Hand-over note: automatic finishing machine for screed floors

I spent Tuesday with a start-up that lays semi-dry screed in flats and small offices. Levelling on their knees is what wears their crews out. They want a machine that levels the heaped screed by itself, guided by the rotating laser already on site. They need three machines on real floors this season, then about 30 a year.

What they need:
- A strip at least 1 m wide per pass, and 50 m² an hour.
- Within 3 mm under a 2 m straightedge. The laser plane stands about 0.7 m above the finished floor.
- Heaps up to 70 mm above final level; they push back with about 100 N. The machine must correct 15 mm up or down.
- Often the only place to stand is the floor just finished. Average pressure 10 kPa at most, and no scuffing when it turns.
- On the way to the job: 1.1 m wide at most for corridors, 1.2 m long for the van.
- Two people carry it: 90 kg at most, and 600 N on each carrying point.
- One 230 V site socket, 750 W of drive power. Somebody will trip over the lead, so allow a 100 N pull.
- Wet cement, sand and splashes all day: IP54.
- It must notice walls by itself, and have an emergency stop.

They can sell it at 30,000 euros, so parts and labour should stay under 15,000.

We are a small special-machine builder. There is no money for moulds or casting patterns, and two fitters put everything together. Changes after the first site trials are certain, so nothing should lock us in.

The designer's answer:

**What the fresh floor allows**

1. **Work from the limits.** A 90 kg machine weighs 883 N. At 10 kPa it needs 0.088 m² under it whenever it stands or moves. The heap adds 100 N sideways.

2. **Step instead of rolling.** Four wheels with contact patches of 60 x 40 mm press with 883 / 0.0096 = 92 kPa. Two belts of 100 x 600 mm give 7.4 kPa, but scrub the floor when they turn. So the frame stands on two flat soles of 83 x 750 mm (883 / 0.1245 = 7.1 kPa). A round foot of 386 mm between them (883 / 0.108 = 8.2 kPa) lifts the frame, carries it forward and turns it on a slewing ring. Nothing slides on the screed.

**A metre of reach from a narrow machine**

3. **Two stages.** The head is 282 mm wide over its cutters, so a 1 m strip needs a 718 mm sweep. A fixed beam must add 167 mm for the carriage's blocks and 228 mm for end caps and wall feelers: 1,113 mm, too wide for the corridor. Instead, a 700 mm beam slides 195 mm each way in the frame, and the carriage runs 255 mm each way on the beam. The sweep is 900 mm and the strip 1,182 mm.

4. **Beam section.** An aluminium box of 70 x 50 x 6 mm carries rails front and rear. Head and carriage, about 21.6 kg, hang up to 337 mm beyond the frame's outer block. The 226 mm between the blocks bends too, so the sag is 212 x 337² x (337 + 226) / (3 x 69,000 x 700,000) = 0.09 mm.

5. **Draw in before lifting.** Full reach moves the centre of mass (21.6 x 450 + 9 x 195) / 75.6 = 152 mm sideways, and the foot's radius is 193 mm. The balance point also lies 26 mm ahead of the foot's middle, so a 60 mm step offset on top would leave only about 193 - √(152² + 86²) = 18 mm. The controller therefore centres the beam before each lift.

**Cutting a heap without leaving waves**

6. **Two augers, not a drag blade.** A blade pushes a growing heap ahead of it. Augers carry the surplus along their axes. Two of 110 mm, 172 mm apart, let one cut and the other trim in either direction. At 360 rpm and 300 mm/s each of the two flights would advance 25 mm and leave ridges of about 25² / (8 x 55) = 1.4 mm, and nearly 2 mm where the blades pass the floor against the travel. The controller therefore holds the sweep to 200 mm/s, for ridges of 16.7² / (8 x 55) = 0.6 mm, under 1 mm at worst. The flights are 120 mm long and a step is 110 mm, so strips overlap by 10 mm. In the open, a boot or hand could reach the blades, so a hood of 2 mm aluminium sheet, 0.6 kg, covers them down to 80 mm above the cut level, 10 mm over the highest heap. It keeps the augers 9 mm further from a wall at the side and 14 mm in front; those edges stay hand work. Toes and fingers still fit under its rim, and a whole boot or hand while the head draws in, raised by 70 mm with the augers turning: before release the machine needs a radio hold-to-run switch for one of the crew, who watches from out of reach. A place for its receiver, as the rails in the box are full, its wiring into the stop circuit and the augers' stopping time have to be worked out.

7. **One motor for both.** A second motor would need another driver. One 250 W gearmotor drives both augers through idlers, which also raise it: its flange clears the cut level by 87 mm.

**Money and time decide the build**

8. **Plates, not castings.** Patterns cannot be repaid at 30 a year, and site trials will bring changes. The frame's plates are laser-cut 12 mm aluminium, 6061-T6, with spring pins locating the cross plates. One C45 pinion of 20 teeth, module 1.5, serves swivel, lift, arm and traverse: five alike. All rails are size 15, and the two ball screws have identical motor blocks.

**Each axis: need against supply**

9. The drives:
- **Swivel:** about 11 kg m² (90 kg at an estimated 0.35 m) brought to 20°/s in 0.3 s needs 13 N m. The worm motor gives 5.6 x 6 x 0.95 = 32 N m.
- **Lift:** 883 N at the limit, of which foot and turntable, about 9 kg, stay down: 795 N to lift. A 100:1 worm gives 15.3 x 0.95 / 0.015 = 969 N and locks itself. Two racks share the load; if one takes it all, its teeth see 795 / (15 x 1.5 x 0.32) = 110 MPa. Four 20 mm posts in ball bushings guide the sled.
- **Step:** 90 kg at 1 m/s² needs 90 N. A stepper on a ball screw of 10 mm lead gives 339 N at 100 mm/s.
- **Arm and traverse:** 355 N each against a 100 N heap. Running together they reach 377 mm/s.
- **Height:** the head, about 14.6 kg, needs 143 N. A ball screw of 4 mm lead gives 848 N. It can run back, so its motor has a brake.
- **Augers:** 100 N at the blade's edge is 5.5 N m. The motor is rated 5.8 N m, about 5.2 after two meshes, with 9.2 at peak. A full heap therefore draws on the peak, but only during the sweep: 6.1 x √(4.5 / 8.5) = 4.4 N m over the cycle.

**Hands, leads and mortar**

10. **Carrying.** The parts' masses put the balance point about 170 mm behind the base's front face. The cable chain sweeps past there, so the handle brackets' stems stand at 282 mm. Handles right above them would be 110 mm behind the balance point: the machine would hang nose-down, and a slipped grip would drop the nose on someone's feet. Each bracket's shelf therefore reaches forward, over the chain and the traverse motor, and carries its handle 112 mm ahead of the stem. 600 N acts 44.5 mm outside the middle of the bracket's web. Its 70 x 5 mm stem sees 26,700 / 292 = 91 MPa from that and 67,200 / 4,083 = 16 MPa from the reach forward, which S355 steel carries easily.

11. **Supply lead.** A steel mast holds it off the floor. A 100 N pull 492 mm above the socket gives 49,200 / 236 = 208 MPa in the 15 x 2 mm tube, against 355 for S355.

12. **Moving leads.** Carriage and head leads run in a 27-link chain lying on its side. Swivel and lift leads roll in loops from clips under the box.

13. **Sealing.** Each auger shaft has a labyrinth, a V-ring and a double-lip seal. The gears run in grease in a closed pocket, and a wiper presses on the foot round the slewing ring.

**Making**
- Plates: laser-cut, then drilled, and milled at seats, bevels and butt edges.
- Bars, beam and the receiver's mast: sawn stock, drilled; the beam gets milled rail and rack seats and a slot.
- Head plate: milled, because of its gear pocket.
- Gears: turned and hobbed C45.
- Augers: stainless tube with pressed C45 flights, welded; the flights' edges are then hardened.
- Guards: printed PETG, so they can change after trials.
- Augers' hood: laser-cut aluminium sheet, folded and welded at the corners.
- Bought: motors, drivers, rails, racks, screws, slewing ring, bearings, enclosure, chain, laser receiver.

**Assembly and service**
1. Build the turntable with posts, racks, ring and foot.
2. Lower the sled over the posts.
3. Shim the step rails to the measured gap, then slide the frame's sides into the sled's blocks.
4. Pin and screw the rear plate, fit the step screw, then the arm plate.
5. Run the beam in from the side; close the front.
6. Run the carriage on, then cap the beam.
7. Lower the head on to its rails; fit height drive, mast, augers and, last, their hood.
8. Mount handles and box, lay the chain, then wire.

An auger comes off with the one screw in its nose, once the hood's four are out. Lead plugs let a motor be changed without rewiring, though those of swivel, lift and arm need some dismantling first.

**Check against the brief**
- 1 m strip: met, 1,182 mm.
- 50 m²/h: missed; 1.18 x 0.11 m every 8.5 s, of which the sweep takes 4.5, would give 55, but the head's 70 mm up and down at 40 mm/s add 3.5 s, which leaves 39. Those moves must overlap the others, or the height drive get faster, to stay within 9.3 s; then to be tested.
- 3 mm flatness: to be tested; at 200 mm/s, ridges of 1 mm at most, a receiver resolution of 1 mm and the beam's sag of 0.09 mm make 2.1 mm. At 300 mm/s, ridges up to 2 mm would leave nothing over for the sag.
- Laser at 0.7 m: met; the window spans 648 to 710 mm and slides up 48. The supply lead's mast ends at that height too, and may shade the receiver for a moment; the controller must then hold the height.
- 15 mm correction: met, 20 down and 100 up.
- 70 mm heaps: the hood's rim clears them at 80 mm and the motor at 87; cutting at that depth is to be tested, and whether the surplus piles up against the hood.
- 10 kPa average: met over the full area, 8.2 at most, but missed with the foot up: the weight lies 150 mm behind the soles' front edge, so only 450 mm of them bear, at 883 / (2 x 0.083 x 0.45) = 11.8 kPa. It is missed at a step's end too, where only half the foot bears, at about 15 kPa and 36 at its rim. The weight must be moved back by 30 mm, and the carriage centred with the beam before each lift. The soles, loaded well ahead of their middle, press hardest in front; marks and scuffing are to be tested.
- Size: met, 1,086 mm long with the augers' hood, and 928 mm wide with the beam centred.
- 90 kg: to be weighed; the estimates run from 76 to 87, with the hood.
- 600 N per carrying point: bracket met by calculation; the bought handle is to be proof-loaded.
- 100 N lead pull: mast met by calculation; its socket and the plug's grip are to be tested. Missed on the foot at a step's end, where the pull tips the machine: 100 x 0.73 = 73 N m against 742 x 0.08 = 59. The inlet must sit lower.
- 230 V, 750 W: the drive supply is rated for it; the draw in a full heap, with the auger motor above its rating, is to be measured.
- IP54: to be tested. Both ball screws run open with only wipers in their nuts, which is the weak spot: they need bellows. The worm gearmotors have no protection class yet and must be ordered to IP54.
- Walls and stop: feelers at both beam ends, a distance sensor and a two-channel stop circuit; to be tested. Walls ahead: missed, as all three look sideways; a forward sensor must be added.
- 15,000 euros: not costed. Cut plates, shared pinions and one auger motor serve it.
- Balance: the handles stand over the centre of mass as the parts' masses give it, which weighing has to confirm; a hand can shift about 20 mm each way in the grip. Each carrier steadies an end of the braked beam.
- Safety at the augers: missed, as the hood leaves 80 mm open under its rim, and 80 + 70 = 150 mm while the raised head draws in. The hold-to-run switch must be worked out before release; the model still lacks it.

design.py (build123d, millimetres) builds the pieces and their assembly, and ends with product, the parts list, where each made piece names the folder of its shop programs. Its other words: bodies: what moves as one, the first standing still; joins: how the copies of a body hold; joints: a tree, each at 0 in the pose drawn; couples: gears, screws, belts and cables; cables: drawn only; order: each copy with the way it comes from, and how far; show: about six seconds of the product at work; yearly: how many are made in a year; spec: the ratings, loads, sizes and flows of such a product; drives: what moves each axis; tools: tool points with their payload; unit: two parts of one bought reducer or screw. Part 1 of 5:

FILE: design.py
"""Floor Master screed robot: a stepping base on a swivel foot, a two-stage arm and a laser-guided twin-auger head."""

import math
from collections import defaultdict
from dataclasses import dataclass

from build123d import *

# The origin lies on the floor under the middle of the base's front face; the machine advances toward -y.

X, Y, Z = Vector(1, 0, 0), Vector(0, 1, 0), Vector(0, 0, 1)
SIDES = (1, -1)

# Metric screws
PITCH = {3: 0.5, 4: 0.7, 5: 0.8, 6: 1, 8: 1.25, 10: 1.5}
CLEARANCE = {3: 3.4, 4: 4.5, 5: 5.5, 6: 6.6, 8: 9, 10: 11}
COUNTERBORE = {4: 8, 5: 10, 6: 11, 8: 18}
KEY_SIZE = {3: 2.5, 4: 3, 5: 4, 6: 5, 8: 6, 10: 8}
SINK = 2.24  # head of ISO 10642 over its thread
LEAD_IN = 0.5
SLIP, GRIP = 0.02, 0.01  # taken off a shaft in a keyed hub; left on one in a bearing, k6
DOWEL, DOWEL_L = 4, 20  # ISO 8752 spring pins, 4.4 across when free
END_PLAY = 0.3  # keeps the tolerances of a housing off its bearings' balls
OVERRUN = 1  # from the end of a range to its hard stop
STOP_SLEEVE = (6.4, 10, 8)
BUFFER_D, BUFFER_L, BUFFER_STUD = 15, 10, 6  # rubber, on an M4 stud

# Size 15 profile rail and its ball block
RAIL, RAIL_PITCH, RAIL_SEAT = 15, 60, 9.7
BLOCK_L, BLOCK_W, BLOCK_H, BLOCK_HOLES = 61.4, 34, 28, 26
RAIL_PIN_L, RAIL_PIN_PROUD = 12, 3  # a rail is pushed against two pins, which its blocks pass over

# Gearing: one pinion serves swivel, lift, arm and traverse
MODULE, PRESSURE_ANGLE, BACKLASH = 1.5, 20, 0.15
PINION_TEETH, RING_TEETH = 20, 120
PINION_R, RING_R = MODULE * PINION_TEETH / 2, MODULE * RING_TEETH / 2
TOOTH_PITCH = math.pi * MODULE
PINION_FACE, PINION_L, PINION_HUB = 15, 25, 25
DRIVE_SHAFT, DRIVE_KEY, DRIVE_KEYWAY = 12, 4, 7.8  # DIN 6885
RACK = 15
RACK_BACK = RACK - MODULE  # from the pitch line
NIP_R, NIP_WALL, NIP_LIP, NIP_BOLT, NIP_EAR, TRAVERSE_GUARD_L, ARM_GUARD_L = 18, 2, 12, 27, 3, 22.5, 44

# Worm gearmotor
WORM_CASE_D, WORM_CASE_H, WORM_PILOT, WORM_BOLT_CIRCLE = 64, 44, 28, 50
WORM_OFFSET, WORM_AXIS, WORM_CAN_D, WORM_CAN_FROM, WORM_CAP = 28, 27, 52, 36, 108
WORM_END, BRAKED_WORM_END, WORM_SOCKET = 120, 128, 92
SHORT_OUTPUT, LONG_OUTPUT = 33, 55

# Keyed round plugs: thread, diameter and length
MOTOR_PLUG, SENSOR_PLUG = (17, 21, 42), (12, 15, 36)
PLUG_THREAD, SOCKET_PROUD = 6, 4
MOTOR_LEAD = 9

# NEMA 23 stepper, its block and the ball screws
NEMA, NEMA_PILOT, NEMA_HOLES, NEMA_FLANGE, NEMA_SHAFT, NEMA_SHAFT_L = 57, 38.1, 47.14, 6, 8, 21
STEPPER_L, BRAKED_L = 76, 90
MOTOR_BLOCK, MOTOR_BLOCK_H, BLOCK_SHOULDER, KEY_HOLE = 60, 60, 2, 8
BEARING_PILOT, SCREW_SEAL = 2, 3  # the first bearing stands so far in the plate, and centres the block
SCREW_D, SCREW_JOURNAL, SCREW_END, SCREW_PASSAGE = 12, 8, 6, 18
STEP_LEAD, HEIGHT_LEAD = 10, 4
NUT_D, NUT_L, NUT_FLANGE, NUT_FLANGE_D, NUT_FLATS, NUT_HOLES = 24, 28, 6, 40, 25, 32
COUPLING_Z, COUPLING_L = 27, 25
BEARING_608, BEARING_6000, BEARING_6003 = (8, 22, 7), (10, 26, 8), (17, 35, 10)
WASHER_M6, WASHER_M8, END_WASHER, STOP_WASHER, SAFETY_M5, SAFETY_M8 = 1.6, 1.6, 1.2, 2, 0.6, 0.8
SEALING_WASHER, SEALING_FREE = 1, 1.25  # squeezed, and as sold

# Foot and turntable
FOOT_Y, FOOT_D, FOOT_T, FOOT_BEVEL, FOOT_PLAY = 196, 386, 6, 2, 4
SLEW_H, SLEW_STEP, SLEW_RACE, SLEW_BORE = 20, 4, 136, 88
SLEW_OUTER_CIRCLE, SLEW_INNER_CIRCLE = 156, 112
TABLE_Z, TABLE_T = FOOT_T + SLEW_STEP + SLEW_H, 10
TABLE_X, TABLE_Y, TABLE_R, TABLE_LOBE = 176, 52, 100, 38
TABLE_TOP = TABLE_Z + TABLE_T
SWIVEL_BEARING = 115.5  # where the pinion stands on the ring, degrees from +x
SWIVEL_SENSOR, SWIVEL_SENSOR_Z = (140, 0), 14
GUARD_WALL, GUARD_H, GUARD_LOBE, GUARD_BOSS = 4, 19, 24, (101, 30)
WIPER_BACK, WIPER_LIP, WIPER_PRESS = 1.5, 1, 0.4
POST_X, POST_Y, POST_D, POST_L, POST_SEAT = 125, 36, 20, 141, 2
LIFT_RACK_X, LIFT_RACK_TEETH, LIFT_RACK_BOLT, LIFT_RACK_SEAT, RACK_SLOT = 168, 32, 7.5, 4, 20

# Sled
DECK_Z, DECK_T, DECK_X, DECK_Y = 86, 12, 178, 60
DECK_NOTCH = (-102, -20, -18)  # passes the arm motor
BUSH_D, BUSH_L, BUSH_FLANGE, BUSH_FLANGE_T, BUSH_HOLES = 32, 80, 42, 8, 30.4
CHEEK_T, CHEEK_Y, CHEEK_Z, CHEEK_SHOULDER, SLED_BLOCK_Y = 10, 65, 49, 132, 34
YOKE_W, YOKE_H, YOKE_L, YOKE_Z, YOKE_HOLES, YOKE_PLAY = 12, 30, 18, 151, 16, 0.1
DECK_BOLTS, DECK_DOWELS = (-45, 0, 45), (-54, 54)
LIFT_SHAFT_Z, LIFT_MOTOR_X = 155, 84
TORQUE_T, TORQUE_Y, TORQUE_BOLT = 10, 35, 20
NUT_BRACKET_X, NUT_BRACKET_T, NUT_BRACKET_Y, NUT_BRACKET_BOLT = 32, 20, 20, 26
LIFT_SENSOR = (-SLEW_INNER_CIRCLE / 2, 0)  # over the steel head of a screw
SENSOR_D, SENSOR_L, SENSOR_GAP, LIGHT_GAP = 8, 45, 2, 1  # the gap to steel, and to aluminium
HOOD_DEPTH, HOOD_Y, HOOD_TOP, HOOD_WALL, HOOD_BOLT, HOOD_EYE = 31, 46, 206, 2.4, (51, 124), 16

# Frame
PLATE = 12
SIDE_X = 223
INSIDE = SIDE_X - PLATE / 2
SOLE_T, SOLE_IN, SOLE_OUT, SOLE_L = 5, 197, 280, 750
BASE_L, RUNNER = 770, 40
RUNNER_TOP = SOLE_T + RUNNER
SOLE_Y = BASE_L - SOLE_L / 2
SOLE_BOLTS = [165 * k for k in range(-2, 3)]
RUNNER_BOLTS = (100, 270, 430, 590)
FRONT_X, FRONT_TOP, LEG_X, LEG_Z, WINDOW_TOP, LEG_BOLT_Z = 260, 125, 187, 2, 90, 88
CENTRE_X, CENTRE_BOLT, CENTRE_PINS = 53, (30, 62), 17
STEP_SCREW_Z, STEP_RAIL_Z, STEP_RAIL_L, SHIM_T = 70, 68, 250, 1
SIDE_L, SIDE_LOW, SIDE_REAR_TOP, SIDE_TOP = 600, 108, 187, 215
SIDE_WINDOW = (200, 540, 100, 165)
SIDE_EYES = [(470, 72), (520, 72)]
REAR_Y, REAR_BOLTS = 560, (80, 150)
LEG_DOWELS, ARM_PLATE_DOWELS, REAR_DOWELS = (74, 100), (85,), (100, 130)
ARM_PLATE_Z, ARM_PLATE_X, ARM_PLATE_TOP, ARM_PLATE_BOLTS = 60, 152, 217, (72, 98)
STRUT, STRUT_X = 20, 80
BAR, BAR_Y, BAR_X = 25, 160, 255
BEARER_W, BEARER_H, BEARER_X, BEARER_FROM, BEARER_TO, BEARER_BOLT, BEARER_EARTH, BEARER_CLIP = 30, 15, 150, 165, 595, 175, 320, 370
CLIP_W, CLIP_T, CLIP_REACH = 12, 1, 11
STEP_SENSOR, STEP_STOP_Z = (180, 108), 82  # the sensor runs off the cheek 10 before the end
WALL_ARM_Y, WALL_ARM_T, WALL_ARM_BOLTS, WALL_SENSOR = 176, 8, (166, 182), (318, 204)
FRAME_JUNCTION = (585, 180)
JUNCTION_L, JUNCTION_W, JUNCTION_H, JUNCTION_HOLES, JUNCTION_PITCH, JUNCTION_GLAND = 80, 30, 28, 16, 26, 12

# Handles
HANDLE_X, HANDLE_Y, HANDLE_Z, HANDLE_HOLES = 316, 282, 380, 180
HANDLE_L, HANDLE_W, HANDLE_H, HANDLE_FOOT = 215, 28, 62, 12
HANDLE_AHEAD = 112  # of the bracket's stem, over the centre of mass
SPACER, SPACER_L, SPACER_Z, SPACER_HOLES = 40, 70, 192, 44
HANGER_T, HANGER_R, HANGER_STEM, HANGER_FRONT, HANGER_NECK, HANGER_EDGE = 5, 6, 70, HANDLE_AHEAD + 120, 316, 335
HANGER_GUSSET, HANGER_LIP = 64, 354  # in front the gusset is cut back for the chain
HANGER_X = SIDE_X + PLATE / 2 + SPACER

# Control box
BOX_X, BOX_Y, BOX_H, BOX_WALL, BOX_RIM = 480, 400, 180, 3.5, 6
BOX_AT = Vector(0, 410, SIDE_TOP + BAR + BEARER_H)
BOX_FRONT = BOX_AT.Y - BOX_Y / 2 + BOX_RIM
BOX_JOINT, BOX_BAND = 146, 20
GASKET_T, GASKET_FREE, GASKET_STOP = 1.6, 2.4, 9  # squeezed, as sold, and the pips that the lid comes down on
BOX_CORNER, BOX_BOSS, BOX_BOLT_Y = (223, 183), 12, (-135, 20)
HINGE_X, HINGE_W = 200, 60
PANEL_HOLE, PANEL_NOTCH, PANEL_NOTCH_TO = 22.3, 3.2, 13  # IEC 60947-5-1
BUTTON_HEAD, SWITCH_HEAD = 30, 54
STOP_AT, MAIN_SWITCH_AT, JOYSTICK_AT = (22, 35), (-85, 65), (-35, -128)
BUTTONS_AT = [(82, -128), (178, -128), (82, -32)]
LEGEND, SWITCH_PLATE, LEGEND_T = 44, 110, 2
FLOOR_GLANDS = [(x, -170) for x in (-190, -110, -70, -30, 10, 50)]
CHAIN_GLANDS = [(-203, 56), (-176, 62), (-203, 84), (-176, 90)]
MAINS_GLAND, GLAND_L = (-30, 72), 25
WHIP_X, WHIP_Y, WHIP_Z, WHIP_D, WHIP_WALL = -128, 622, 168, 15, 2
WHIP_FOOT, WHIP_BEND, WHIP_R, WHIP_TOP, WHIP_THREAD = 257, 9, 80, 230, 14
SOCKET, SOCKET_L, SOCKET_HOLES = 50, 68, 30

# Inside the box
CHASSIS_X, CHASSIS_FROM, CHASSIS_TO, CHASSIS_T, CHASSIS_NOTCH = 212, -152, 172, 2, (70, 156)  # the notch passes the fan
FAN, FAN_T, FAN_HOLES, FAN_X, OUTLET_X, VENT_Z, VENT_D = 60, 25, 50, 130, -180, 88, 54
FILTER, FILTER_T, FILTER_FOOT, MAT_D, MAT_T = 66, 25, 60, 57, 6
SUPPLY, SUPPLY_AT, SUPPLY_HOLES = (250, 127, 41), (-85, 102), (200, 80)
DIN_H, DRIVE_RAIL, MAINS_RAIL = 7.5, (-53, -65, 310), (130, 102, 160)
BOARD, BOARD_AT, BOARD_HOLES, BOARD_T, STANDOFF = (100, 120), (155, -55), (90, 110), 1.6, 10
BOARD_PLUGS = {"power": (28, 50), "bus": (-28, 50), "safety": (0, 50), "lid": (-42, 12), "frame": (-20, -52), "carriage": (16, -52)}

# Cable chain and its tray
TRAY_T, TRAY_R, TRAY_FROM, TRAY_TO, TRAY_Z, TRAY_LIP, TRAY_APRON = 2, 2, -150, 264, 305, 332, 244
TRAY_BOLTS, TRAY_BOLT_Z = (60, 200), 322
CHAIN_H, CHAIN_W, CHAIN_PITCH, CHAIN_PIN, CHAIN_WALL, CHAIN_PLATE = 45, 24, 29, 6, 2.5, 1.8
REAR_LINKS, BEND_LINKS, FRONT_LINKS = 4, 12, 11
CHAIN_FIXED, CHAIN_REAR, CHAIN_BOLTS = -98, 198, (-22, -10)  # the screws stand so far from an end

# Beam
BEAM_L, BEAM_H, BEAM_W, BEAM_WALL, BEAM_SEAT = 700, 70, 50, 6, 1  # the seats of rails and racks are milled so deep
BEAM_AT = Vector(-10, 6, 164)
RAIL_Y, RACK_Z = BEAM_W / 2 - BEAM_SEAT, BEAM_H / 2 - BEAM_SEAT
RAIL_Z, SEAT_W = RACK_Z - RAIL / 2, 18
SLOT_L, SLOT_H = 200, 28
BEAM_RACK_TEETH, RACK_BOLTS = 148, [60 * k for k in (-5, -3, -1, 1, 3, 5)]
TOP_RACK_BACK, TOP_RACK_BOLT = -21, 5.5
CAP_W, CAP_T, CAP_R, CAP_PLUG, CAP_BOLT, CAP_CABLE_Z, CAP_CABLE_D, CAP_BUFFER = 88, 6, 3, 14, 7, 10, 14, (36, 11)
FEELER_Z, FEELER_HOLES, FEELER_T, FEELER_R, FEELER_LEG, FEELER_Y, FEELER_BOLT = -15, 20, 4, 4, 36, -22, 20
SWITCH, SWITCH_L, SHORT_SWITCH_L = 30, 55, 42
LEFT_LEVER, RIGHT_LEVER = (4, (16, 0), (45, 0), (72, 4)), (6, (14, 0), (22, -14), (25, -32))
SPLITTER_X, SPLITTER_T = -50, 12
ARM_BLOCK_X, ARM_PINION_X, ARM_SENSOR_X = 113, -68, 40
FLAG_L, FLAG_W, FLAG_T, FLAG_HOLES = 205, 12, 3, 160
ARM_PLATE_Y = BEAM_AT.Y + RAIL_Y + BLOCK_H
ARM_PINION_Z = BEAM_AT.Z - RACK_Z - RACK_BACK - PINION_R

# Carriage: x from the middle of the head
HEAD_X = -262
CARRIAGE_T, CARRIAGE_X, CARRIAGE_Z, CARRIAGE_TOP, CARRIAGE_NOTCH, CARRIAGE_LEDGE = 10, 105, 70, 320, 45, 264
CARRIAGE_Y = BEAM_AT.Y - RAIL_Y - BLOCK_H  # its rear face
CARRIAGE_BLOCK_X = 53
HEIGHT_RAIL_X, HEIGHT_RAIL_L, HEIGHT_RAIL_Z, HEIGHT_PINS = 90, 250, 211, (106, 270)
HEIGHT_SENSOR, HEIGHT_STOP_X = (60, 285), 76.5  # the sensor sees the head plate's ear, 9 clear of the blocks
SHELF_Z, SHELF_T, SHELF_BOLTS = 223, 10, (-70, -25, 25, 70)
TRAVERSE_PINION = (-46, BEAM_AT.Y + TOP_RACK_BACK + RACK_BACK + PINION_R)
TRAVERSE_SENSOR, CARRIAGE_JUNCTION = (103, -7), (42, -22)  # the sensor runs off the rack 10 before the end
TOP_T, TOP_BOLT, TOP_BUFFER = 10, 37, (11, -19)
HEIGHT_SCREW_Y, HEIGHT_SCREW_L = -69.5, 180
ANCHOR_T, ANCHOR_BOLTS, ANCHOR_Z, ANCHOR_TOP = 8, (-76, -63), 292, 338

# Head
HEAD_T, HEAD_W, HEAD_Z, HEAD_SADDLE, HEAD_EAR = 30, 116, 26, 145, 252
HEAD_Y = CARRIAGE_Y - CARRIAGE_T - BLOCK_H  # rear face of the head plate
HEAD_BLOCK_Z = (142, 204)
AUGER_X, AUGER_Z = 86, 55
GEAR_TEETH, IDLER_TEETH = 28, 42  # motor, idler and auger stand in one line
GEAR_R, IDLER_R = MODULE * GEAR_TEETH / 2, MODULE * IDLER_TEETH / 2
AUGER_MOTOR_Z = AUGER_Z + math.sqrt((2 * (GEAR_R + IDLER_R)) ** 2 - AUGER_X**2)
GEAR_W, GEAR_Z, IDLER_W, SHOULDER_L = 16, 7, 2 * BEARING_608[2], 20
POCKET_PLAY, POCKET_FLOOR, COVER_T = 3, 6, 1.5  # the play is from the pitch circles
IDLER_RING, IDLER_BORE = GEAR_Z - POCKET_FLOOR, BEARING_608[1] - GRIP
FOAM_T, FOAM_FREE = 2, 3  # the depth of its step, and the square strip as sold
COVER_BOLTS, COVER_KEEL = [(33, 131), (48, 38), (109, 82)], 66
AUGER_PILOT, AUGER_FLANGE, AUGER_FLANGE_T, AUGER_MOTOR_HOLES, AUGER_PASSAGE = 46, 56, 6, 46, 30  # the motor's gear passes through the pilot
UPRIGHT_W, UPRIGHT_T, UPRIGHT_Z, UPRIGHT_L = 60, 30, 28, 300
UPRIGHT_BOLTS, UPRIGHT_PIN = [(0, 96), (-22, 242), (22, 242)], (24, 167)
UPRIGHT_EYES, UPRIGHT_DOWELS = [(26, 281), (8, 313)], (110, 230)
HOLDER_T, HOLDER_X, HOLDER_BOLT = 8, 48, 40
SEAL_D, SEAL_OUT, SEAL_W, SEAL_SEAT = 22, 32, 7, 8
SEAL_CAP_D, SEAL_CAP_T, SEAL_CAP_CIRCLE, SEAL_CAP_LIP = 54, 10, 44, 23
V_RING_W, V_RING_PRESS = 6, 0.4  # V-22A as fitted
AUGER_D, AUGER_LEAD, AUGER_STARTS, AUGER_L, FLIGHT_T, FLIGHT_FROM = 110, 80, 2, 120, 3, 44
HUB_D, HUB_WALL, HUB_L, HUB_FROM, HUB_SKIRT = 60, 3, 134, 32, 56  # the skirt stands over the seal cap
BOSS_FROM = UPRIGHT_T + SEAL_CAP_T + V_RING_W
BOSS_L, BOSS_D, BOSS_FLANGE, AUGER_KEY, AUGER_KEYWAY = 40, 32, 10, 5, 10.8  # DIN 6885
NOSE_L, NOSE_TIP, NOSE_SPIGOT, NOSE_SEAT = 22, 18, 6, 12
AUGER_HOOD_T, AUGER_HOOD_R, AUGER_HOOD_X, AUGER_HOOD_L, AUGER_HOOD_PLAY, AUGER_HOOD_EYE = 2, 3, 150, 172, 3, 50
AUGER_HOOD_RIM, AUGER_HOOD_TOP, AUGER_HOOD_EAR, AUGER_HOOD_BOLTS = 80, 146, 190, (160, 180)  # the rim passes over a heap of 70
MAST, MAST_WALL, MAST_Z, MAST_L, MAST_BOLTS, MAST_BOLT_X = 35, 4, 280, 245, (297, 319), -47
MAST_X = -(AUGER_X - UPRIGHT_W / 2) + MAST / 2
LUG_T, LUG_FROM, LUG_TO, LUG_Z, LUG_TOP, LUG_BOLT_X, LUG_BOLTS = 10, -76, -2, 254, 328, -66, (264, 316)
HEAD_JUNCTION = (-21, 268)
SLEEVE_W, SLEEVE_D, SLEEVE_WALL, SLEEVE_Z, SLEEVE_L, SLEEVE_BOLTS = 50, 40, 2, 468, 172, (483, 513)
KNOB_AT, RECEIVER_Z, RECEIVER_SET, RECEIVER_LEAD_Z, GROMMET = (13, 582), 560, 48, 538, 11

# Travel of the axes about their middles
SWIVEL, LIFT_DOWN, LIFT_UP, STEP, ARM, TRAVERSE, HEIGHT_DOWN, HEIGHT_UP = 90, 10, 20, 60, 195, 255, 20, 100


# ---------------------------------------------------------------- holes


@dataclass
class Holes:
    """A row of like holes: their mouths, the way that the drill goes, and how deep.
    kind: clear, sunk or bored (for a screw of that size), tapped (through), blind (tapped so deep), plain, dowel (reamed), seat (bored)."""

    kind: str
    size: float
    at: list
    way: Vector
    depth: float
    fine: float = 0
    through: bool = True

    @property
    def pitch(self):
        return self.fine or PITCH[self.size]

    @property
    def head_depth(self):
        return self.size + 0.5 if self.kind == "bored" else 0


def top(kind, size, points, thickness, depth=None, fine=0):
    """Holes that enter a plate from its face at z = thickness."""
    return Holes(kind, size, [(u, v, thickness) for u, v in points], -Z, depth or thickness, fine, not depth)


def under(kind, size, points, depth, through=True):
    """Holes that enter a plate from its face at z = 0."""
    return Holes(kind, size, [(u, v, 0) for u, v in points], Z, depth, 0, through)


def pinned(points, way, through):
    """Blind holes for dowels that stand so far in the other piece."""
    return Holes("dowel", DOWEL, points, way, DOWEL_L - through + 2, through=False)


def drill(*rows):
    """Cuts rows of holes from the part that is being built."""
    sunk = dict(align=(Align.CENTER, Align.CENTER, Align.MIN), mode=Mode.SUBTRACT)
    for row in rows:
        with Locations(*[Plane(p, z_dir=row.way) for p in row.at]):
            Cylinder((CLEARANCE[row.size] if row.kind in ("clear", "sunk", "bored") else row.size) / 2, row.depth, **sunk)
            if row.kind == "sunk":
                Cone(SINK * row.size / 2, row.size / 2, (SINK - 1) * row.size / 2, **sunk)
            elif row.kind == "bored":
                Cylinder(COUNTERBORE[row.size] / 2, row.head_depth, **sunk)
            elif row.kind == "blind":
                Cylinder(round(row.size - row.pitch, 1) / 2, row.depth + 3 * row.pitch, **sunk)
            elif row.kind == "seat":
                Cone(row.size / 2 + LEAD_IN, row.size / 2, LEAD_IN, **sunk)


def both(*points):
    """Each point and its mirror image across the first axis' zero."""
    return [(s * p[0], *p[1:]) for p in points for s in SIDES]


def square(du, dv, centres=((0, 0),)):
    return [(u + a * du / 2, v + b * dv / 2) for u, v in centres for a in SIDES for b in SIDES]


def polar(radius, angle, centre=(0, 0)):
    return centre[0] + radius * math.cos(math.radians(angle)), centre[1] + radius * math.sin(math.radians(angle))


def ring(diameter, count, start=0, centre=(0, 0)):
    return [polar(diameter / 2, start + 360 * k / count, centre) for k in range(count)]


def rail_holes(length):
    count = int((length - 30) // RAIL_PITCH) + 1
    return [RAIL_PITCH * (k - (count - 1) / 2) for k in range(count)]


def worm_bolts(centre=(0, 0), turn=0):
    return ring(WORM_BOLT_CIRCLE, 3, 30 + turn, centre)


def outline(*points, radius=0, symmetric=False):
    """A polygon with rounded corners; symmetric: the points are its right half, from the bottom up."""
    points = [*points, *[(-u, v) for u, v in reversed(points) if u]] if symmetric else points
    with BuildSketch(mode=Mode.PRIVATE) as sketch:
        Polygon(*points, align=None)
        if radius:
            fillet(sketch.vertices(), radius)
    return sketch.sketch


def turned(*points):
    """The half section of a round piece, (radius, z), ready to revolve about z."""
    return Plane.XZ * outline(*points)


def block(x0, x1, y0, y1, z0, z1, mode=Mode.ADD):
    with Locations(((x0 + x1) / 2, (y0 + y1) / 2, (z0 + z1) / 2)):
        Box(abs(x1 - x0), abs(y1 - y0), abs(z1 - z0), mode=mode)


def rod(diameter, length, at=(0, 0, 0), way=Z, mode=Mode.ADD):
    with Locations(Plane(at, z_dir=way)):
        Cylinder(diameter / 2, length, align=(Align.CENTER, Align.CENTER, Align.MIN), mode=mode)


def teeth(count):
    """The involute outline of a spur gear, a tooth on +x."""
    pitch_r = MODULE * count / 2
    base_r, root_r, tip_r = pitch_r * math.cos(math.radians(PRESSURE_ANGLE)), pitch_r - 1.25 * MODULE, pitch_r + MODULE
    involute = lambda r: math.tan(a := math.acos(min(base_r / r, 1))) - a
    half = lambda r: math.degrees((TOOTH_PITCH - 2 * BACKLASH) / (4 * pitch_r) + involute(pitch_r) - involute(r))
    flank = lambda k, r, side: polar(r, 360 * k / count + side * half(r))
    edges = []
    for k in range(count):
        edges += [Edge.make_three_point_arc(*[flank(k, r, -1) for r in (root_r, pitch_r, tip_r)]), Edge.make_line(flank(k, tip_r, -1), flank(k, tip_r, 1)),
                  Edge.make_three_point_arc(*[flank(k, r, 1) for r in (tip_r, pitch_r, root_r)]), Edge.make_line(flank(k, root_r, 1), flank(k + 1, root_r, -1))]
    return Face(Wire(edges))


def keyseat(shaft, key, middle, length):
    """The seat of a DIN 6885 A key on the +x side of a shaft along z, as a face to cut outward from."""
    with BuildSketch(Plane((shaft / 2 - key / 2 - 0.5, 0, middle), x_dir=Z, z_dir=X), mode=Mode.PRIVATE) as sketch:
        SlotOverall(length, key)
    return sketch.sketch


# ---------------------------------------------------------------- foot and turntable

SWIVEL_PINION = polar(RING_R + PINION_R, SWIVEL_BEARING)
POSTS = square(2 * POST_X, 2 * POST_Y)
FOOT_HOLES = dict(ring=under("sunk", 6, ring(SLEW_OUTER_CIRCLE, 8), FOOT_T), flag=under("sunk", 6, [SWIVEL_SENSOR], FOOT_T))


def foot_outline():
    """The notch lets the foot run forward round the centre plate."""
    with BuildSketch(mode=Mode.PRIVATE) as sketch:
        Circle(FOOT_D / 2)
        with Locations((0, STEP + FOOT_PLAY - FOOT_Y)):
            Rectangle(2 * (CENTRE_X + FOOT_PLAY), FOOT_D, align=(Align.CENTER, Align.MAX), mode=Mode.SUBTRACT)
        fillet([v for v in sketch.vertices() if v.Y < -1], 2 * FOOT_PLAY)
    return sketch.sketch


def make_foot():
    """Lies under the centre of mass and carries the machine while it steps or turns; its bevel leaves no edge in the screed"""
    with BuildPart() as part:
        extrude(foot_outline(), FOOT_T, Z)
        chamfer(part.faces().sort_by(Axis.Z)[0].edges(), FOOT_BEVEL)
        drill(*FOOT_HOLES.values())
    return part.part


TURNTABLE_HOLES = dict(
    ring=top("sunk", 6, ring(SLEW_INNER_CIRCLE, 6), TABLE_T),
    post_seats=top("seat", POST_D, POSTS, TABLE_T, POST_SEAT),
    pilot=top("seat", WORM_PILOT, [SWIVEL_PINION], TABLE_T),
    guard=top("clear", 4, square(2 * GUARD_BOSS[0], 2 * GUARD_BOSS[1]), TABLE_T),
    sensor=top("tapped", SENSOR_D, [SWIVEL_SENSOR], TABLE_T, fine=1),
    posts=under("sunk", 8, POSTS, TABLE_T),
    racks=under("sunk", 6, both((LIFT_RACK_X, -PINION_R - LIFT_RACK_BOLT)), TABLE_T),
    motor=under("sunk", 6, worm_bolts(SWIVEL_PINION), TABLE_T),
)


def rack_slots():
    """Each holds a lift rack between its back and its lowest tooth."""
    with BuildSketch(Plane.XY.offset(TABLE_T), mode=Mode.PRIVATE) as sketch:
        with Locations(*both((LIFT_RACK_X, MODULE - PINION_R - RACK / 2))):
            SlotCenterToCenter(RACK_SLOT, RACK + 2 * SLIP)
    return sketch.sketch


def make_turntable():
    """Carries the lift's posts and racks and the swivel motor on the slewing ring"""
    with BuildPart() as part:
        with BuildSketch() as sketch:
            Rectangle(2 * TABLE_X, 2 * TABLE_Y)
            Circle(TABLE_R)
            with Locations(SWIVEL_PINION):
                Circle(TABLE_LOBE)
            fillet([v for v in sketch.vertices() if abs(v.Y - SWIVEL_PINION[1]) > 1 and abs(v.Y) > 1], 5)
        extrude(amount=TABLE_T)
        extrude(rack_slots(), LIFT_RACK_SEAT, -Z, mode=Mode.SUBTRACT)
        drill(*TURNTABLE_HOLES.values())
    return part.part


def round_the_ring(inset):
    """The guard's outline round the ring and its pinion."""
    with BuildSketch(mode=Mode.PRIVATE) as sketch:
        Circle(TABLE_R - 1 - inset)
        with Locations(SWIVEL_PINION):
            Circle(GUARD_LOBE - inset)
    return sketch.sketch


def make_ring_guard():
    """A skirt that, with its wiper, keeps mortar off the ring's teeth"""
    with BuildPart() as part:
        with BuildSketch():
            add(round_the_ring(0))
            with Locations(*square(2 * GUARD_BOSS[0], 2 * GUARD_BOSS[1])):
                Circle(8)
            add(round_the_ring(GUARD_WALL), mode=Mode.SUBTRACT)
        extrude(amount=GUARD_H)
        drill(top("plain", 3, square(2 * GUARD_BOSS[0], 2 * GUARD_BOSS[1]), GUARD_H, 13))
    return part.part


def make_ring_wiper():
    """A lip strip under the guard's rim, which presses on the foot"""
    with BuildPart() as part:
        for wall, depth in ((WIPER_LIP, TABLE_Z - GUARD_H - FOOT_T + WIPER_PRESS), (GUARD_WALL, WIPER_BACK)):
            with BuildSketch():
                add(round_the_ring(0))
                add(round_the_ring(wall), mode=Mode.SUBTRACT)
            extrude(amount=-depth)
    return part.part


PINION_HOLES = dict(grub=Holes("tapped", 4, [(-PINION_HUB / 2, 0, (PINION_FACE + PINION_L) / 2)], X, (PINION_HUB - DRIVE_SHAFT) / 2 + 1))


def make_pinion():
    with BuildPart() as part:
        extrude(teeth(PINION_TEETH), PINION_FACE, Z)
        revolve(turned((0, 0), (PINION_HUB / 2, 0), (PINION_HUB / 2, PINION_L - LEAD_IN), (PINION_HUB / 2 - LEAD_IN, PINION_L), (0, PINION_L)), Axis.Z)
        drill(top("seat", DRIVE_SHAFT, [(0, 0)], PINION_L), *PINION_HOLES.values())
        block(0, DRIVE_KEYWAY, -DRIVE_KEY / 2, DRIVE_KEY / 2, 0, PINION_L, Mode.SUBTRACT)
    return part.part


NIP_HOLES = dict(plate=top("clear", 4, both((NIP_BOLT, 0)), NIP_EAR))


def make_nip_guard(length):
    """Stands round a pinion and close up to its rack, at -y, so that no finger gets between them"""
    with BuildPart() as part:
        with BuildSketch():
            Circle(NIP_R + NIP_WALL)
            Rectangle(2 * (NIP_R + NIP_WALL), NIP_LIP, align=(Align.CENTER, Align.MAX))
        extrude(amount=length)
        with BuildSketch():
            SlotCenterToCenter(2 * NIP_BOLT, 12)
        extrude(amount=NIP_EAR)
        rod(2 * NIP_R, length, mode=Mode.SUBTRACT)
        block(-NIP_R, NIP_R, -NIP_BOLT, 0, 0, length, Mode.SUBTRACT)
        block(-NIP_BOLT, NIP_BOLT, -NIP_BOLT, -NIP_LIP, 0, length, Mode.SUBTRACT)
        drill(*NIP_HOLES.values())
    return part.part


def make_traverse_guard():
    return make_nip_guard(TRAVERSE_GUARD_L)


def make_arm_guard():
    return make_nip_guard(ARM_GUARD_L)


# ---------------------------------------------------------------- sled

DECK_HOLES = dict(
    bushes=under("seat", BUSH_D, POSTS, DECK_T),
    flanges=under("tapped", 5, square(BUSH_HOLES, BUSH_HOLES, POSTS), DECK_T),
    torque_plate=under("clear", 6, [(LIFT_MOTOR_X + TORQUE_T / 2, s * TORQUE_BOLT) for s in SIDES], DECK_T),
    bracket=top("clear", 5, both((NUT_BRACKET_BOLT, NUT_BRACKET_Y - NUT_BRACKET_T / 2)), DECK_T),
    sensor=top("tapped", SENSOR_D, [LIFT_SENSOR], DECK_T, fine=1),
    **{f"cheek {s}": Holes("blind", 5, [(s * DECK_X, y, DECK_T / 2) for y in DECK_BOLTS], X * -s, 12) for s in SIDES},
    **{f"dowels {s}": pinned([(s * DECK_X, y, DECK_T / 2) for y in DECK_DOWELS], X * -s, CHEEK_T) for s in SIDES},
)


def make_sled_deck():
    """Holds the lift's ball bushings; the racks rise through its notches"""
    with BuildPart() as part:
        with BuildSketch():
            Rectangle(2 * DECK_X, 2 * DECK_Y)
            with Locations(*both((DECK_X, MODULE - PINION_R - RACK / 2))):
                RectangleRounded(2 * (DECK_X - LIFT_RACK_X + RACK / 2 + 3), RACK + 6, 3, mode=Mode.SUBTRACT)
            left, right, end = DECK_NOTCH
            with Locations(((left + right) / 2, end)):
                RectangleRounded(right - left, DECK_Y, 10, align=(Align.CENTER, Align.MAX), mode=Mode.SUBTRACT)
        extrude(amount=DECK_T)
        drill(*DECK_HOLES.values())
    return part.part


SLED_BLOCKS = both((SLED_BLOCK_Y, STEP_RAIL_Z))
YOKE_Y = PINION_R + RACK_BACK + YOKE_PLAY + YOKE_W / 2


def yoke_bolts(*sides):
    return under("clear", 5, [(s * YOKE_Y, YOKE_Z + k * YOKE_HOLES / 2) for s in sides for k in SIDES], CHEEK_T)


CHEEK_HOLES = dict(
    bearing=top("seat", BEARING_6000[1], [(0, LIFT_SHAFT_Z)], CHEEK_T, BEARING_6000[2] + END_PLAY),
    guard=under("clear", 3, both(HOOD_BOLT), CHEEK_T),
    yoke=yoke_bolts(*SIDES),  # drilled for either side of the sled
    lip=top("plain", 20, [(0, LIFT_SHAFT_Z)], CHEEK_T),
    blocks=top("bored", 4, square(BLOCK_HOLES, BLOCK_HOLES, SLED_BLOCKS), CHEEK_T),
    deck=under("clear", 5, [(y, DECK_Z + DECK_T / 2) for y in DECK_BOLTS], CHEEK_T),
    dowels=under("dowel", DOWEL, [(y, DECK_Z + DECK_T / 2) for y in DECK_DOWELS], CHEEK_T),
)


def make_sled_cheek():
    """Joins deck, step blocks and the lift shaft's bearing; its edge is the step's front stop, against the arm plate"""
    with BuildPart() as part:
        extrude(outline((CHEEK_Y, CHEEK_Z), (CHEEK_Y, CHEEK_SHOULDER), (HOOD_Y + 1, LIFT_SHAFT_Z - 10), (HOOD_Y + 1, HOOD_TOP), radius=3, symmetric=True), CHEEK_T, Z)
        drill(*CHEEK_HOLES.values())
    return part.part


YOKE_DRILLING = dict(cheek=under("tapped", 5, [(0, k * YOKE_HOLES / 2) for k in SIDES], YOKE_L))


def make_rack_yoke():
    """A greased bronze pad behind a lift rack, opposite the pinion, that keeps the two in mesh; it is set on a feeler gauge"""
    with BuildPart() as part:
        block(-YOKE_W / 2, YOKE_W / 2, -YOKE_H / 2, YOKE_H / 2, 0, YOKE_L)
        drill(*YOKE_DRILLING.values())
    return part.part


def make_lift_guard():
    """Shuts a lift pinion and its rack in against the cheek and the deck; the small holes pass a key to the set screw"""
    low, inner = DECK_Z + DECK_T + 0.5, HOOD_Y - HOOD_WALL
    with BuildPart() as part:
        with BuildSketch():
            add(outline((HOOD_Y, low), (HOOD_Y, HOOD_TOP), radius=1, symmetric=True))
            with Locations(*both(HOOD_BOLT)):
                Circle(7)
            with Locations((0, LIFT_SHAFT_Z)):
                Circle(HOOD_EYE / 2, mode=Mode.SUBTRACT)
        extrude(amount=HOOD_DEPTH)
        block(-inner, inner, low, HOOD_TOP - HOOD_WALL, 0, HOOD_DEPTH - HOOD_WALL, Mode.SUBTRACT)
        drill(under("plain", 2.4, both(HOOD_BOLT), 12, through=False))
        rod(6, 2 * HOOD_Y, (-HOOD_Y, LIFT_SHAFT_Z + 4, DECK_X - LIFT_RACK_X + PINION_L / 2), X, Mode.SUBTRACT)
    return part.part


TORQUE_HOLES = dict(
    pilot=under("seat", WORM_PILOT, [(0, LIFT_SHAFT_Z)], TORQUE_T),
    motor=top("sunk", 6, worm_bolts((0, LIFT_SHAFT_Z), -90), TORQUE_T),
    deck=Holes("blind", 6, both((TORQUE_BOLT, DECK_Z + DECK_T, TORQUE_T / 2)), Y, 15),
)


def make_torque_plate():
    """Stands on the deck and holds the lift motor"""
    with BuildPart() as part:
        with BuildSketch():
            with Locations((0, LIFT_SHAFT_Z)):
                Circle(TORQUE_Y)
                Rectangle(2 * TORQUE_Y, LIFT_SHAFT_Z - DECK_Z - DECK_T, align=(Align.CENTER, Align.MAX))
        extrude(amount=TORQUE_T)
        drill(*TORQUE_HOLES.values())
    return part.part


LIFT_KEY_L = 20
LIFT_KEYS = (LIFT_RACK_X + PINION_FACE / 2 - PINION_L / 2, LIFT_MOTOR_X - WORM_CASE_H / 2, -(LIFT_RACK_X + PINION_FACE / 2 - PINION_L / 2))
LIFT_JOURNAL = (BEARING_6000[0] + GRIP) / 2
LIFT_SHAFT_HALF = [(LIFT_JOURNAL - LEAD_IN, DECK_X + BEARING_6000[2]), (LIFT_JOURNAL, DECK_X + BEARING_6000[2] - LEAD_IN), (LIFT_JOURNAL, DECK_X),
                   ((DRIVE_SHAFT - SLIP) / 2, DECK_X)]


def make_lift_shaft():
    with BuildPart() as part:
        end = LIFT_SHAFT_HALF[0][1]
        revolve(turned((0, end), *LIFT_SHAFT_HALF, *[(r, -z) for r, z in reversed(LIFT_SHAFT_HALF)], (0, -end)), Axis.Z)
        for z in LIFT_KEYS:
            extrude(keyseat(DRIVE_SHAFT, DRIVE_KEY, z, LIFT_KEY_L), DRIVE_KEY, X, mode=Mode.SUBTRACT)
    return part.part


NUT_BRACKET_TOP, NUT_BRACKET_LOW = DECK_Z - STEP_SCREW_Z, TABLE_TOP + LIFT_DOWN + OVERRUN - STEP_SCREW_Z
NUT_BRACKET_HOLES = dict(
    nut=top("seat", NUT_D, [(0, 0)], NUT_BRACKET_T),
    flange=top("blind", 4, both((NUT_HOLES / 2, 0)), NUT_BRACKET_T, 12),
    deck=Holes("blind", 5, both((NUT_BRACKET_BOLT, NUT_BRACKET_TOP, NUT_BRACKET_T / 2)), -Y, 15),
)


def make_nut_bracket():
    """Hangs the step screw's nut under the deck; its underside is the lift's lower stop"""
    with BuildPart() as part:
        block(-NUT_BRACKET_X, NUT_BRACKET_X, NUT_BRACKET_LOW, NUT_BRACKET_TOP, 0, NUT_BRACKET_T)
        drill(*NUT_BRACKET_HOLES.values())
    return part.part


# ---------------------------------------------------------------- frame

SOLE_HOLES = dict(runner=under("sunk", 5, [(0, y) for y in SOLE_BOLTS], SOLE_T))


def make_sole():
    with BuildPart() as part:
        with BuildSketch():
            with Locations(((SOLE_IN + SOLE_OUT) / 2 - SIDE_X, 0)):
                RectangleRounded(SOLE_OUT - SOLE_IN, SOLE_L, 4)
        extrude(amount=SOLE_T)
        drill(*SOLE_HOLES.values())
    return part.part


RUNNER_HOLES = dict(
    side=under("bored", 6, [(0, y) for y in RUNNER_BOLTS], RUNNER),
    sole=under("blind", 5, [(0, SOLE_Y + y) for y in SOLE_BOLTS], 13),
    leg=Holes("blind", 10, [(0, PLATE, RUNNER / 2)], Y, 21),
)


def make_runner():
    with BuildPart() as part:
        block(-RUNNER / 2, RUNNER / 2, PLATE, BASE_L, 0, RUNNER)
        drill(*RUNNER_HOLES.values())
    return part.part


STEP_STOP = (FOOT_Y + SLED_BLOCK_Y + BLOCK_L / 2 + STEP + OVERRUN + STOP_SLEEVE[1] / 2, STEP_STOP_Z)
SIDE_HOLES = dict(
    stop=top("tapped", 6, [STEP_STOP], PLATE),
    sensor=top("tapped", SENSOR_D, [STEP_SENSOR], PLATE, fine=1),
    rail=top("tapped", 4, [(FOOT_Y + y, STEP_RAIL_Z) for y in rail_holes(STEP_RAIL_L)], PLATE),
    arm_plate=top("clear", 6, [(ARM_PLATE_Y + PLATE / 2, z) for z in ARM_PLATE_BOLTS], PLATE),
    rear_plate=top("clear", 6, [(REAR_Y + PLATE / 2, z) for z in REAR_BOLTS], PLATE),
    arm_dowels=top("dowel", DOWEL, [(ARM_PLATE_Y + PLATE / 2, z) for z in ARM_PLATE_DOWELS], PLATE),
    rear_dowels=top("dowel", DOWEL, [(REAR_Y + PLATE / 2, z) for z in REAR_DOWELS], PLATE),
    leg_dowels=pinned([(PLATE, z, PLATE / 2) for z in LEG_DOWELS], X, PLATE),
    handle=top("tapped", 8, [(HANDLE_Y + s * SPACER_HOLES / 2, SPACER_Z) for s in SIDES], PLATE),
    wall_arm=top("clear", 4, [(WALL_ARM_Y - WALL_ARM_T / 2, z) for z in WALL_ARM_BOLTS], PLATE),
    junction=top("tapped", 4, [(FRAME_JUNCTION[0] + s * JUNCTION_HOLES / 2, FRAME_JUNCTION[1]) for s in SIDES], PLATE),
    runner=Holes("blind", 6, [(y, RUNNER_TOP, PLATE / 2) for y in RUNNER_BOLTS], Y, 13.5),
    leg=Holes("blind", 6, [(PLATE, LEG_BOLT_Z, PLATE / 2)], X, 15),
    bar=Holes("blind", 6, [(BAR_Y + BAR / 2, SIDE_TOP, PLATE / 2)], -Y, 13.5),
)


def make_side_plate():
    y0, y1, z0, z1 = SIDE_WINDOW
    shoulder = HANDLE_Y + SPACER_L / 2 + 12
    with BuildPart() as part:
        with BuildSketch():
            add(outline((PLATE, RUNNER_TOP), (SIDE_L, RUNNER_TOP), (SIDE_L, SIDE_REAR_TOP), (shoulder + SIDE_TOP - SIDE_REAR_TOP, SIDE_REAR_TOP), (shoulder, SIDE_TOP),
                        (BAR_Y, SIDE_TOP), (BAR_Y, SIDE_LOW), (PLATE, SIDE_LOW), radius=3))
            with Locations(((y0 + y1) / 2, (z0 + z1) / 2)):
                RectangleRounded(y1 - y0, z1 - z0, 10, mode=Mode.SUBTRACT)
            with Locations(*SIDE_EYES):
                Circle(16, mode=Mode.SUBTRACT)
        extrude(amount=PLATE)
        drill(*SIDE_HOLES.values())
    return part.part


SHIM_HOLES = dict(rail=top("clear", 4, [(x, 0) for x in rail_holes(STEP_RAIL_L)], SHIM_T))


def make_rail_shim():
    """Lies under a step rail; its sheet is chosen, and made up with foil, to the gap that is measured between frame and sled"""
    with BuildPart() as part:
        block(-STEP_RAIL_L / 2, STEP_RAIL_L / 2, -RAIL / 2, RAIL / 2, 0, SHIM_T)
        drill(*SHIM_HOLES.values())
    return part.part


CENTRE_PIN_AT = [(0, STEP_SCREW_Z + s * CENTRE_PINS) for s in SIDES]
FRONT_HOLES = dict(
    runners=top("sunk", 10, both((SIDE_X, SOLE_T + RUNNER / 2)), PLATE),
    sides=top("sunk", 6, both((SIDE_X, LEG_BOLT_Z)), PLATE),
    dowels=top("dowel", DOWEL, both(*[(SIDE_X, z) for z in LEG_DOWELS]), PLATE),
    centre=top("tapped", 8, both(CENTRE_BOLT), PLATE),
    pins=top("tapped", 4, CENTRE_PIN_AT, PLATE),
    screw=top("plain", SCREW_PASSAGE, [(0, STEP_SCREW_Z)], PLATE),
)


def make_front_plate():
    """A portal on two legs; the tongue in its middle takes the centre plate."""
    tongue = CENTRE_X - 4
    with BuildPart() as part:
        extrude(outline((tongue, 42), (tongue, WINDOW_TOP), (LEG_X, WINDOW_TOP), (LEG_X, LEG_Z), (FRONT_X, LEG_Z), (FRONT_X, FRONT_TOP), radius=2, symmetric=True), PLATE, Z)
        drill(*FRONT_HOLES.values())
    return part.part


CENTRE_HOLES = dict(
    bolts=top("bored", 8, both(CENTRE_BOLT), PLATE),
    pins=top("clear", 4, CENTRE_PIN_AT, PLATE),
    bearing=under("seat", BEARING_608[1], [(0, STEP_SCREW_Z)], BEARING_608[2] + 1, through=False),
    screw=under("plain", SCREW_PASSAGE, [(0, STEP_SCREW_Z)], PLATE),
)


def make_centre_plate():
    """Holds the step screw's floating bearing, and keeps lumps from the foot."""
    with BuildPart() as part:
        extrude(outline((CENTRE_X, LEG_Z), (CENTRE_X, WINDOW_TOP + 4), radius=2, symmetric=True), PLATE, Z)
        drill(*CENTRE_HOLES.values())
    return part.part


ARM_BLOCKS = square(2 * ARM_BLOCK_X, 2 * RAIL_Z, [(0, BEAM_AT.Z)])
ARM_PLATE_HOLES = dict(
    blocks=under("bored", 4, square(BLOCK_HOLES, BLOCK_HOLES, ARM_BLOCKS), PLATE),
    pilot=under("seat", WORM_PILOT, [(ARM_PINION_X, ARM_PINION_Z)], PLATE),
    motor=top("sunk", 6, worm_bolts((ARM_PINION_X, ARM_PINION_Z)), PLATE),
    guard=top("tapped", 4, [(ARM_PINION_X + s * NIP_BOLT, ARM_PINION_Z) for s in SIDES], PLATE),
    struts=top("sunk", 6, both((STRUT_X, SIDE_TOP - STRUT / 2)), PLATE),
    sensor=top("tapped", SENSOR_D, [(ARM_SENSOR_X, BEAM_AT.Z)], PLATE, fine=1),
    **{f"side {s}": Holes("blind", 6, [(s * INSIDE, z, PLATE / 2) for z in ARM_PLATE_BOLTS], X * -s, 15) for s in SIDES},
    **{f"dowels {s}": pinned([(s * INSIDE, z, PLATE / 2) for z in ARM_PLATE_DOWELS], X * -s, PLATE) for s in SIDES},
)


def make_arm_plate():
    """The cross member that carries the beam's blocks and the arm motor"""
    with BuildPart() as part:
        with BuildSketch():
            add(outline((INSIDE, ARM_PLATE_Z), (INSIDE, SIDE_LOW), (ARM_PLATE_X, SIDE_LOW + 20), (ARM_PLATE_X, ARM_PLATE_TOP), radius=3, symmetric=True))
            with Locations((0, ARM_PLATE_Z)):
                SlotCenterToCenter(2 * (STEP_SCREW_Z - ARM_PLATE_Z), SCREW_PASSAGE, 90, mode=Mode.SUBTRACT)
            with Locations((0, BEAM_AT.Z - 12)):
                SlotOverall(84, 44, 90, mode=Mode.SUBTRACT)
        extrude(amount=PLATE)
        drill(*ARM_PLATE_HOLES.values())
    return part.part


STRUT_HOLES = dict(plate=Holes("blind", 6, [(0, ARM_PLATE_Y + PLATE, STRUT / 2)], Y, 15), bar=top("tapped", 6, [(0, BAR_Y + BAR / 2)], STRUT))


def make_strut():
    """Ties the top of the arm plate back to the front bar."""
    with BuildPart() as part:
        block(-STRUT / 2, STRUT / 2, ARM_PLATE_Y + PLATE, BAR_Y + BAR, 0, STRUT)
        drill(*STRUT_HOLES.values())
    return part.part


REAR_TOP = SIDE_TOP + BAR
REAR_HOLES = dict(
    socket=top("clear", 6, square(SOCKET_HOLES, SOCKET_HOLES, [(WHIP_X, WHIP_Z + SOCKET / 2)]), PLATE),
    motor=top("tapped", 5, square(NEMA_HOLES, NEMA_HOLES, [(0, STEP_SCREW_Z)]), PLATE),
    pilot=under("seat", BEARING_608[1], [(0, STEP_SCREW_Z)], BEARING_PILOT, through=False),
    seal=under("seat", SCREW_PASSAGE, [(0, STEP_SCREW_Z)], PLATE),
    bearers=Holes("blind", 6, both((BEARER_X, REAR_TOP, PLATE / 2)), -Y, 13.5),
    **{f"side {s}": Holes("blind", 6, [(s * INSIDE, z, PLATE / 2) for z in REAR_BOLTS], X * -s, 15) for s in SIDES},
    **{f"dowels {s}": pinned([(s * INSIDE, z, PLATE / 2) for z in REAR_DOWELS], X * -s, PLATE) for s in SIDES},
)


def make_rear_plate():
    """The cross member that carries the step motor and the box"""
    with BuildPart() as part:
        with BuildSketch():
            add(outline((45, 36), (65, ARM_PLATE_Z), (INSIDE, ARM_PLATE_Z), (INSIDE, SIDE_REAR_TOP), (BEARER_X + BEARER_W / 2 + 3, SIDE_REAR_TOP), (BEARER_X + BEARER_W / 2 + 3, REAR_TOP),
                        (BEARER_X - BEARER_W, REAR_TOP), (BEARER_X - BEARER_W - 30, SIDE_REAR_TOP + 8), radius=3, symmetric=True))
            with Locations(*both((115, 126))):
                RectangleRounded(130, 76, 15, mode=Mode.SUBTRACT)
        extrude(amount=PLATE)
        drill(*REAR_HOLES.values())
    return part.part


BAR_HOLES = dict(sides=top("bored", 6, both((SIDE_X, 0), (STRUT_X, 0)), BAR), bearers=top("blind", 6, both((BEARER_X, BEARER_BOLT - BAR_Y - BAR / 2)), BAR, 13.5))


def make_front_bar():
    with BuildPart() as part:
        block(-BAR_X, BAR_X, -BAR / 2, BAR / 2, 0, BAR)
        drill(*BAR_HOLES.values())
    return part.part


BEARER_HOLES = dict(
    frame=top("bored", 6, [(0, BEARER_BOLT), (0, REAR_Y + PLATE / 2)], BEARER_H),
    box=top("tapped", 6, [(0, BOX_AT.Y + y) for y in BOX_BOLT_Y], BEARER_H),
    earth=top("tapped", 4, [(0, BEARER_EARTH)], BEARER_H),
    clip=top("tapped", 4, [(0, BEARER_CLIP)], BEARER_H),
)


def make_bearer():
    """One of two bars under the box"""
    with BuildPart() as part:
        block(-BEARER_W / 2, BEARER_W / 2, BEARER_FROM, BEARER_TO, 0, BEARER_H)
        drill(*BEARER_HOLES.values())
    return part.part


SPACER_DRILLING = dict(bolts=top("clear", 8, both((SPACER_HOLES / 2, 0)), SPACER))


def make_handle_spacer():
    with BuildPart() as part:
        block(-SPACER_L / 2, SPACER_L / 2, -SPACER / 2, SPACER / 2, 0, SPACER)
        drill(*SPACER_DRILLING.values())
    return part.part


HANGER_BEND = HANDLE_Z - HANGER_T - HANGER_R  # where the web ends
HANGER_HOLES = dict(
    frame=top("clear", 8, both((SPACER_HOLES / 2, SPACER_Z)), HANGER_T),
    **{f"handle {s}": Holes("clear", 8, [(k * HANDLE_HOLES / 2 - s * HANDLE_AHEAD, HANDLE_Z, HANDLE_X - HANGER_X) for k in (1, -1)], -Y, HANGER_T) for s in SIDES},
)

def hanger_web(side):
    """A stem whose lip reaches forward over the chain, to where the machine balances; side: 1 right, -1 left."""
    stem, low = HANGER_STEM / 2, SPACER_Z - SPACER / 2
    with BuildSketch(mode=Mode.PRIVATE) as sketch:
        with BuildLine():
            Polyline((-stem, HANGER_NECK), (-stem, low), (stem, low), (stem, HANGER_BEND), (-HANGER_FRONT, HANGER_BEND), (-HANGER_FRONT, HANGER_LIP), (-HANGER_GUSSET, HANGER_LIP))
            RadiusArc((-HANGER_GUSSET, HANGER_LIP), (-stem, HANGER_NECK), -60)
        make_face()
    return sketch.sketch if side > 0 else sketch.sketch.mirror(Plane.YZ)


def make_handle_bracket(side):
    front, rear = -side * HANGER_FRONT, side * HANGER_STEM / 2
    with BuildPart() as part:
        extrude(hanger_web(side), HANGER_T, Z)
        bend = Plane(((front + rear) / 2, HANGER_BEND, HANGER_T / 2), x_dir=X, z_dir=Y) * Face.make_rect(abs(front - rear), HANGER_T)
        revolve(bend, Axis((0, HANGER_BEND, HANGER_T + HANGER_R), X), 90)
        block(front, rear, HANDLE_Z - HANGER_T, HANDLE_Z, HANGER_T + HANGER_R, HANGER_EDGE - HANGER_X)
        drill(HANGER_HOLES["frame"], HANGER_HOLES[f"handle {side}"])
    return part.part


def make_right_handle_bracket():
    return make_handle_bracket(1)


def make_left_handle_bracket():
    return make_handle_bracket(-1)


CHAIN_Z, CHAIN_TURN = TRAY_Z + CHAIN_H / 2 + 0.1, 180 / BEND_LINKS
CHAIN_FRONT = CHAIN_REAR - CHAIN_PITCH / math.sin(math.radians(CHAIN_TURN / 2))
CHAIN_MOVING = CHAIN_FIXED + (REAR_LINKS - FRONT_LINKS) * CHAIN_PITCH
TRAY_HOLES = dict(
    box=Holes("clear", 5, [(x, BOX_FRONT - TRAY_T, TRAY_BOLT_Z) for x in TRAY_BOLTS], Y, TRAY_T),
    chain=Holes("clear", 4, [(CHAIN_FIXED + x, BOX_FRONT - TRAY_T, TRAY_BOLT_Z) for x in CHAIN_BOLTS], Y, TRAY_T),
)


def make_chain_tray():
    """A shelf for the chain's rear run, with a lip on the box and an apron in front."""
    with BuildPart() as part:
        with BuildSketch(Plane.YZ.offset(TRAY_FROM)) as sketch:
            Polygon((BAR_Y, TRAY_APRON), (BAR_Y + TRAY_T, TRAY_APRON), (BAR_Y + TRAY_T, TRAY_Z - TRAY_T), (BOX_FRONT, TRAY_Z - TRAY_T), (BOX_FRONT, TRAY_LIP),
                    (BOX_FRONT - TRAY_T, TRAY_LIP), (BOX_FRONT - TRAY_T, TRAY_Z), (BAR_Y, TRAY_Z), align=None)
            fillet([v for v in sketch.vertices() if TRAY_APRON < v.Y < TRAY_LIP and BAR_Y + 1 < v.X < BOX_FRONT - 1], TRAY_R)
            fillet([v for v in sketch.vertices() if TRAY_APRON < v.Y < TRAY_LIP and not BAR_Y + 1 < v.X < BOX_FRONT - 1], TRAY_R + TRAY_T)
        extrude(amount=TRAY_TO - TRAY_FROM)
        drill(*TRAY_HOLES.values())
    return part.part


OUTSIDE = SIDE_X + PLATE / 2
WALL_ARM_HOLES = dict(
    sensor=top("tapped", 3, [(WALL_SENSOR[0] + s * 12, WALL_SENSOR[1]) for s in SIDES], WALL_ARM_T),
    side=Holes("blind", 4, [(OUTSIDE, z, WALL_ARM_T / 2) for z in WALL_ARM_BOLTS], X, 10),
)


def make_sensor_arm():
    (x, z), low, high = WALL_SENSOR, WALL_ARM_BOLTS[0] - 8, WALL_ARM_BOLTS[1] + 8
    with BuildPart() as part:
        extrude(outline((OUTSIDE, low), (OUTSIDE + 20, low), (x - 16, z - 10), (x + 18, z - 10), (x + 18, z + 10), (x - 22, z + 10), (OUTSIDE + 24, high), (OUTSIDE, high), radius=2), WALL_ARM_T, Z)
        drill(*WALL_ARM_HOLES.values())
    return part.part


THRUST_END = 2 * BEARING_608[2] - BEARING_PILOT
MOTOR_BLOCK_HOLES = dict(
    pilot=top("seat", NEMA_PILOT, [(0, 0)], MOTOR_BLOCK_H, MOTOR_BLOCK_H - THRUST_END - BLOCK_SHOULDER),
    bearings=under("seat", BEARING_608[1], [(0, 0)], THRUST_END, through=False),
    shoulder=under("plain", SCREW_PASSAGE, [(0, 0)], THRUST_END + BLOCK_SHOULDER),
    bolts=top("clear", 5, square(NEMA_HOLES, NEMA_HOLES), MOTOR_BLOCK_H),
    keys=Holes("plain", KEY_HOLE, [(MOTOR_BLOCK / 2, 0, COUPLING_Z + COUPLING_L / 2 + s * 8) for s in SIDES], -X, 12),
)


def make_motor_block():
    """Holds a ball screw's paired bearings and its NEMA 23 motor, whose offset the bellows take up; the side holes pass a key to the coupling, and are then plugged"""
    with BuildPart() as part:
        with BuildSketch():
            Rectangle(MOTOR_BLOCK, MOTOR_BLOCK)
        extrude(amount=MOTOR_BLOCK_H)
        drill(*MOTOR_BLOCK_HOLES.values())
    return part.part


# ---------------------------------------------------------------- beam

BOTTOM_RACK_Y, SEAT_WALL = RAIL_Y - RACK / 2, BEAM_WALL - BEAM_SEAT
FLAG_X = ARM_SENSOR_X + FLAG_L / 2
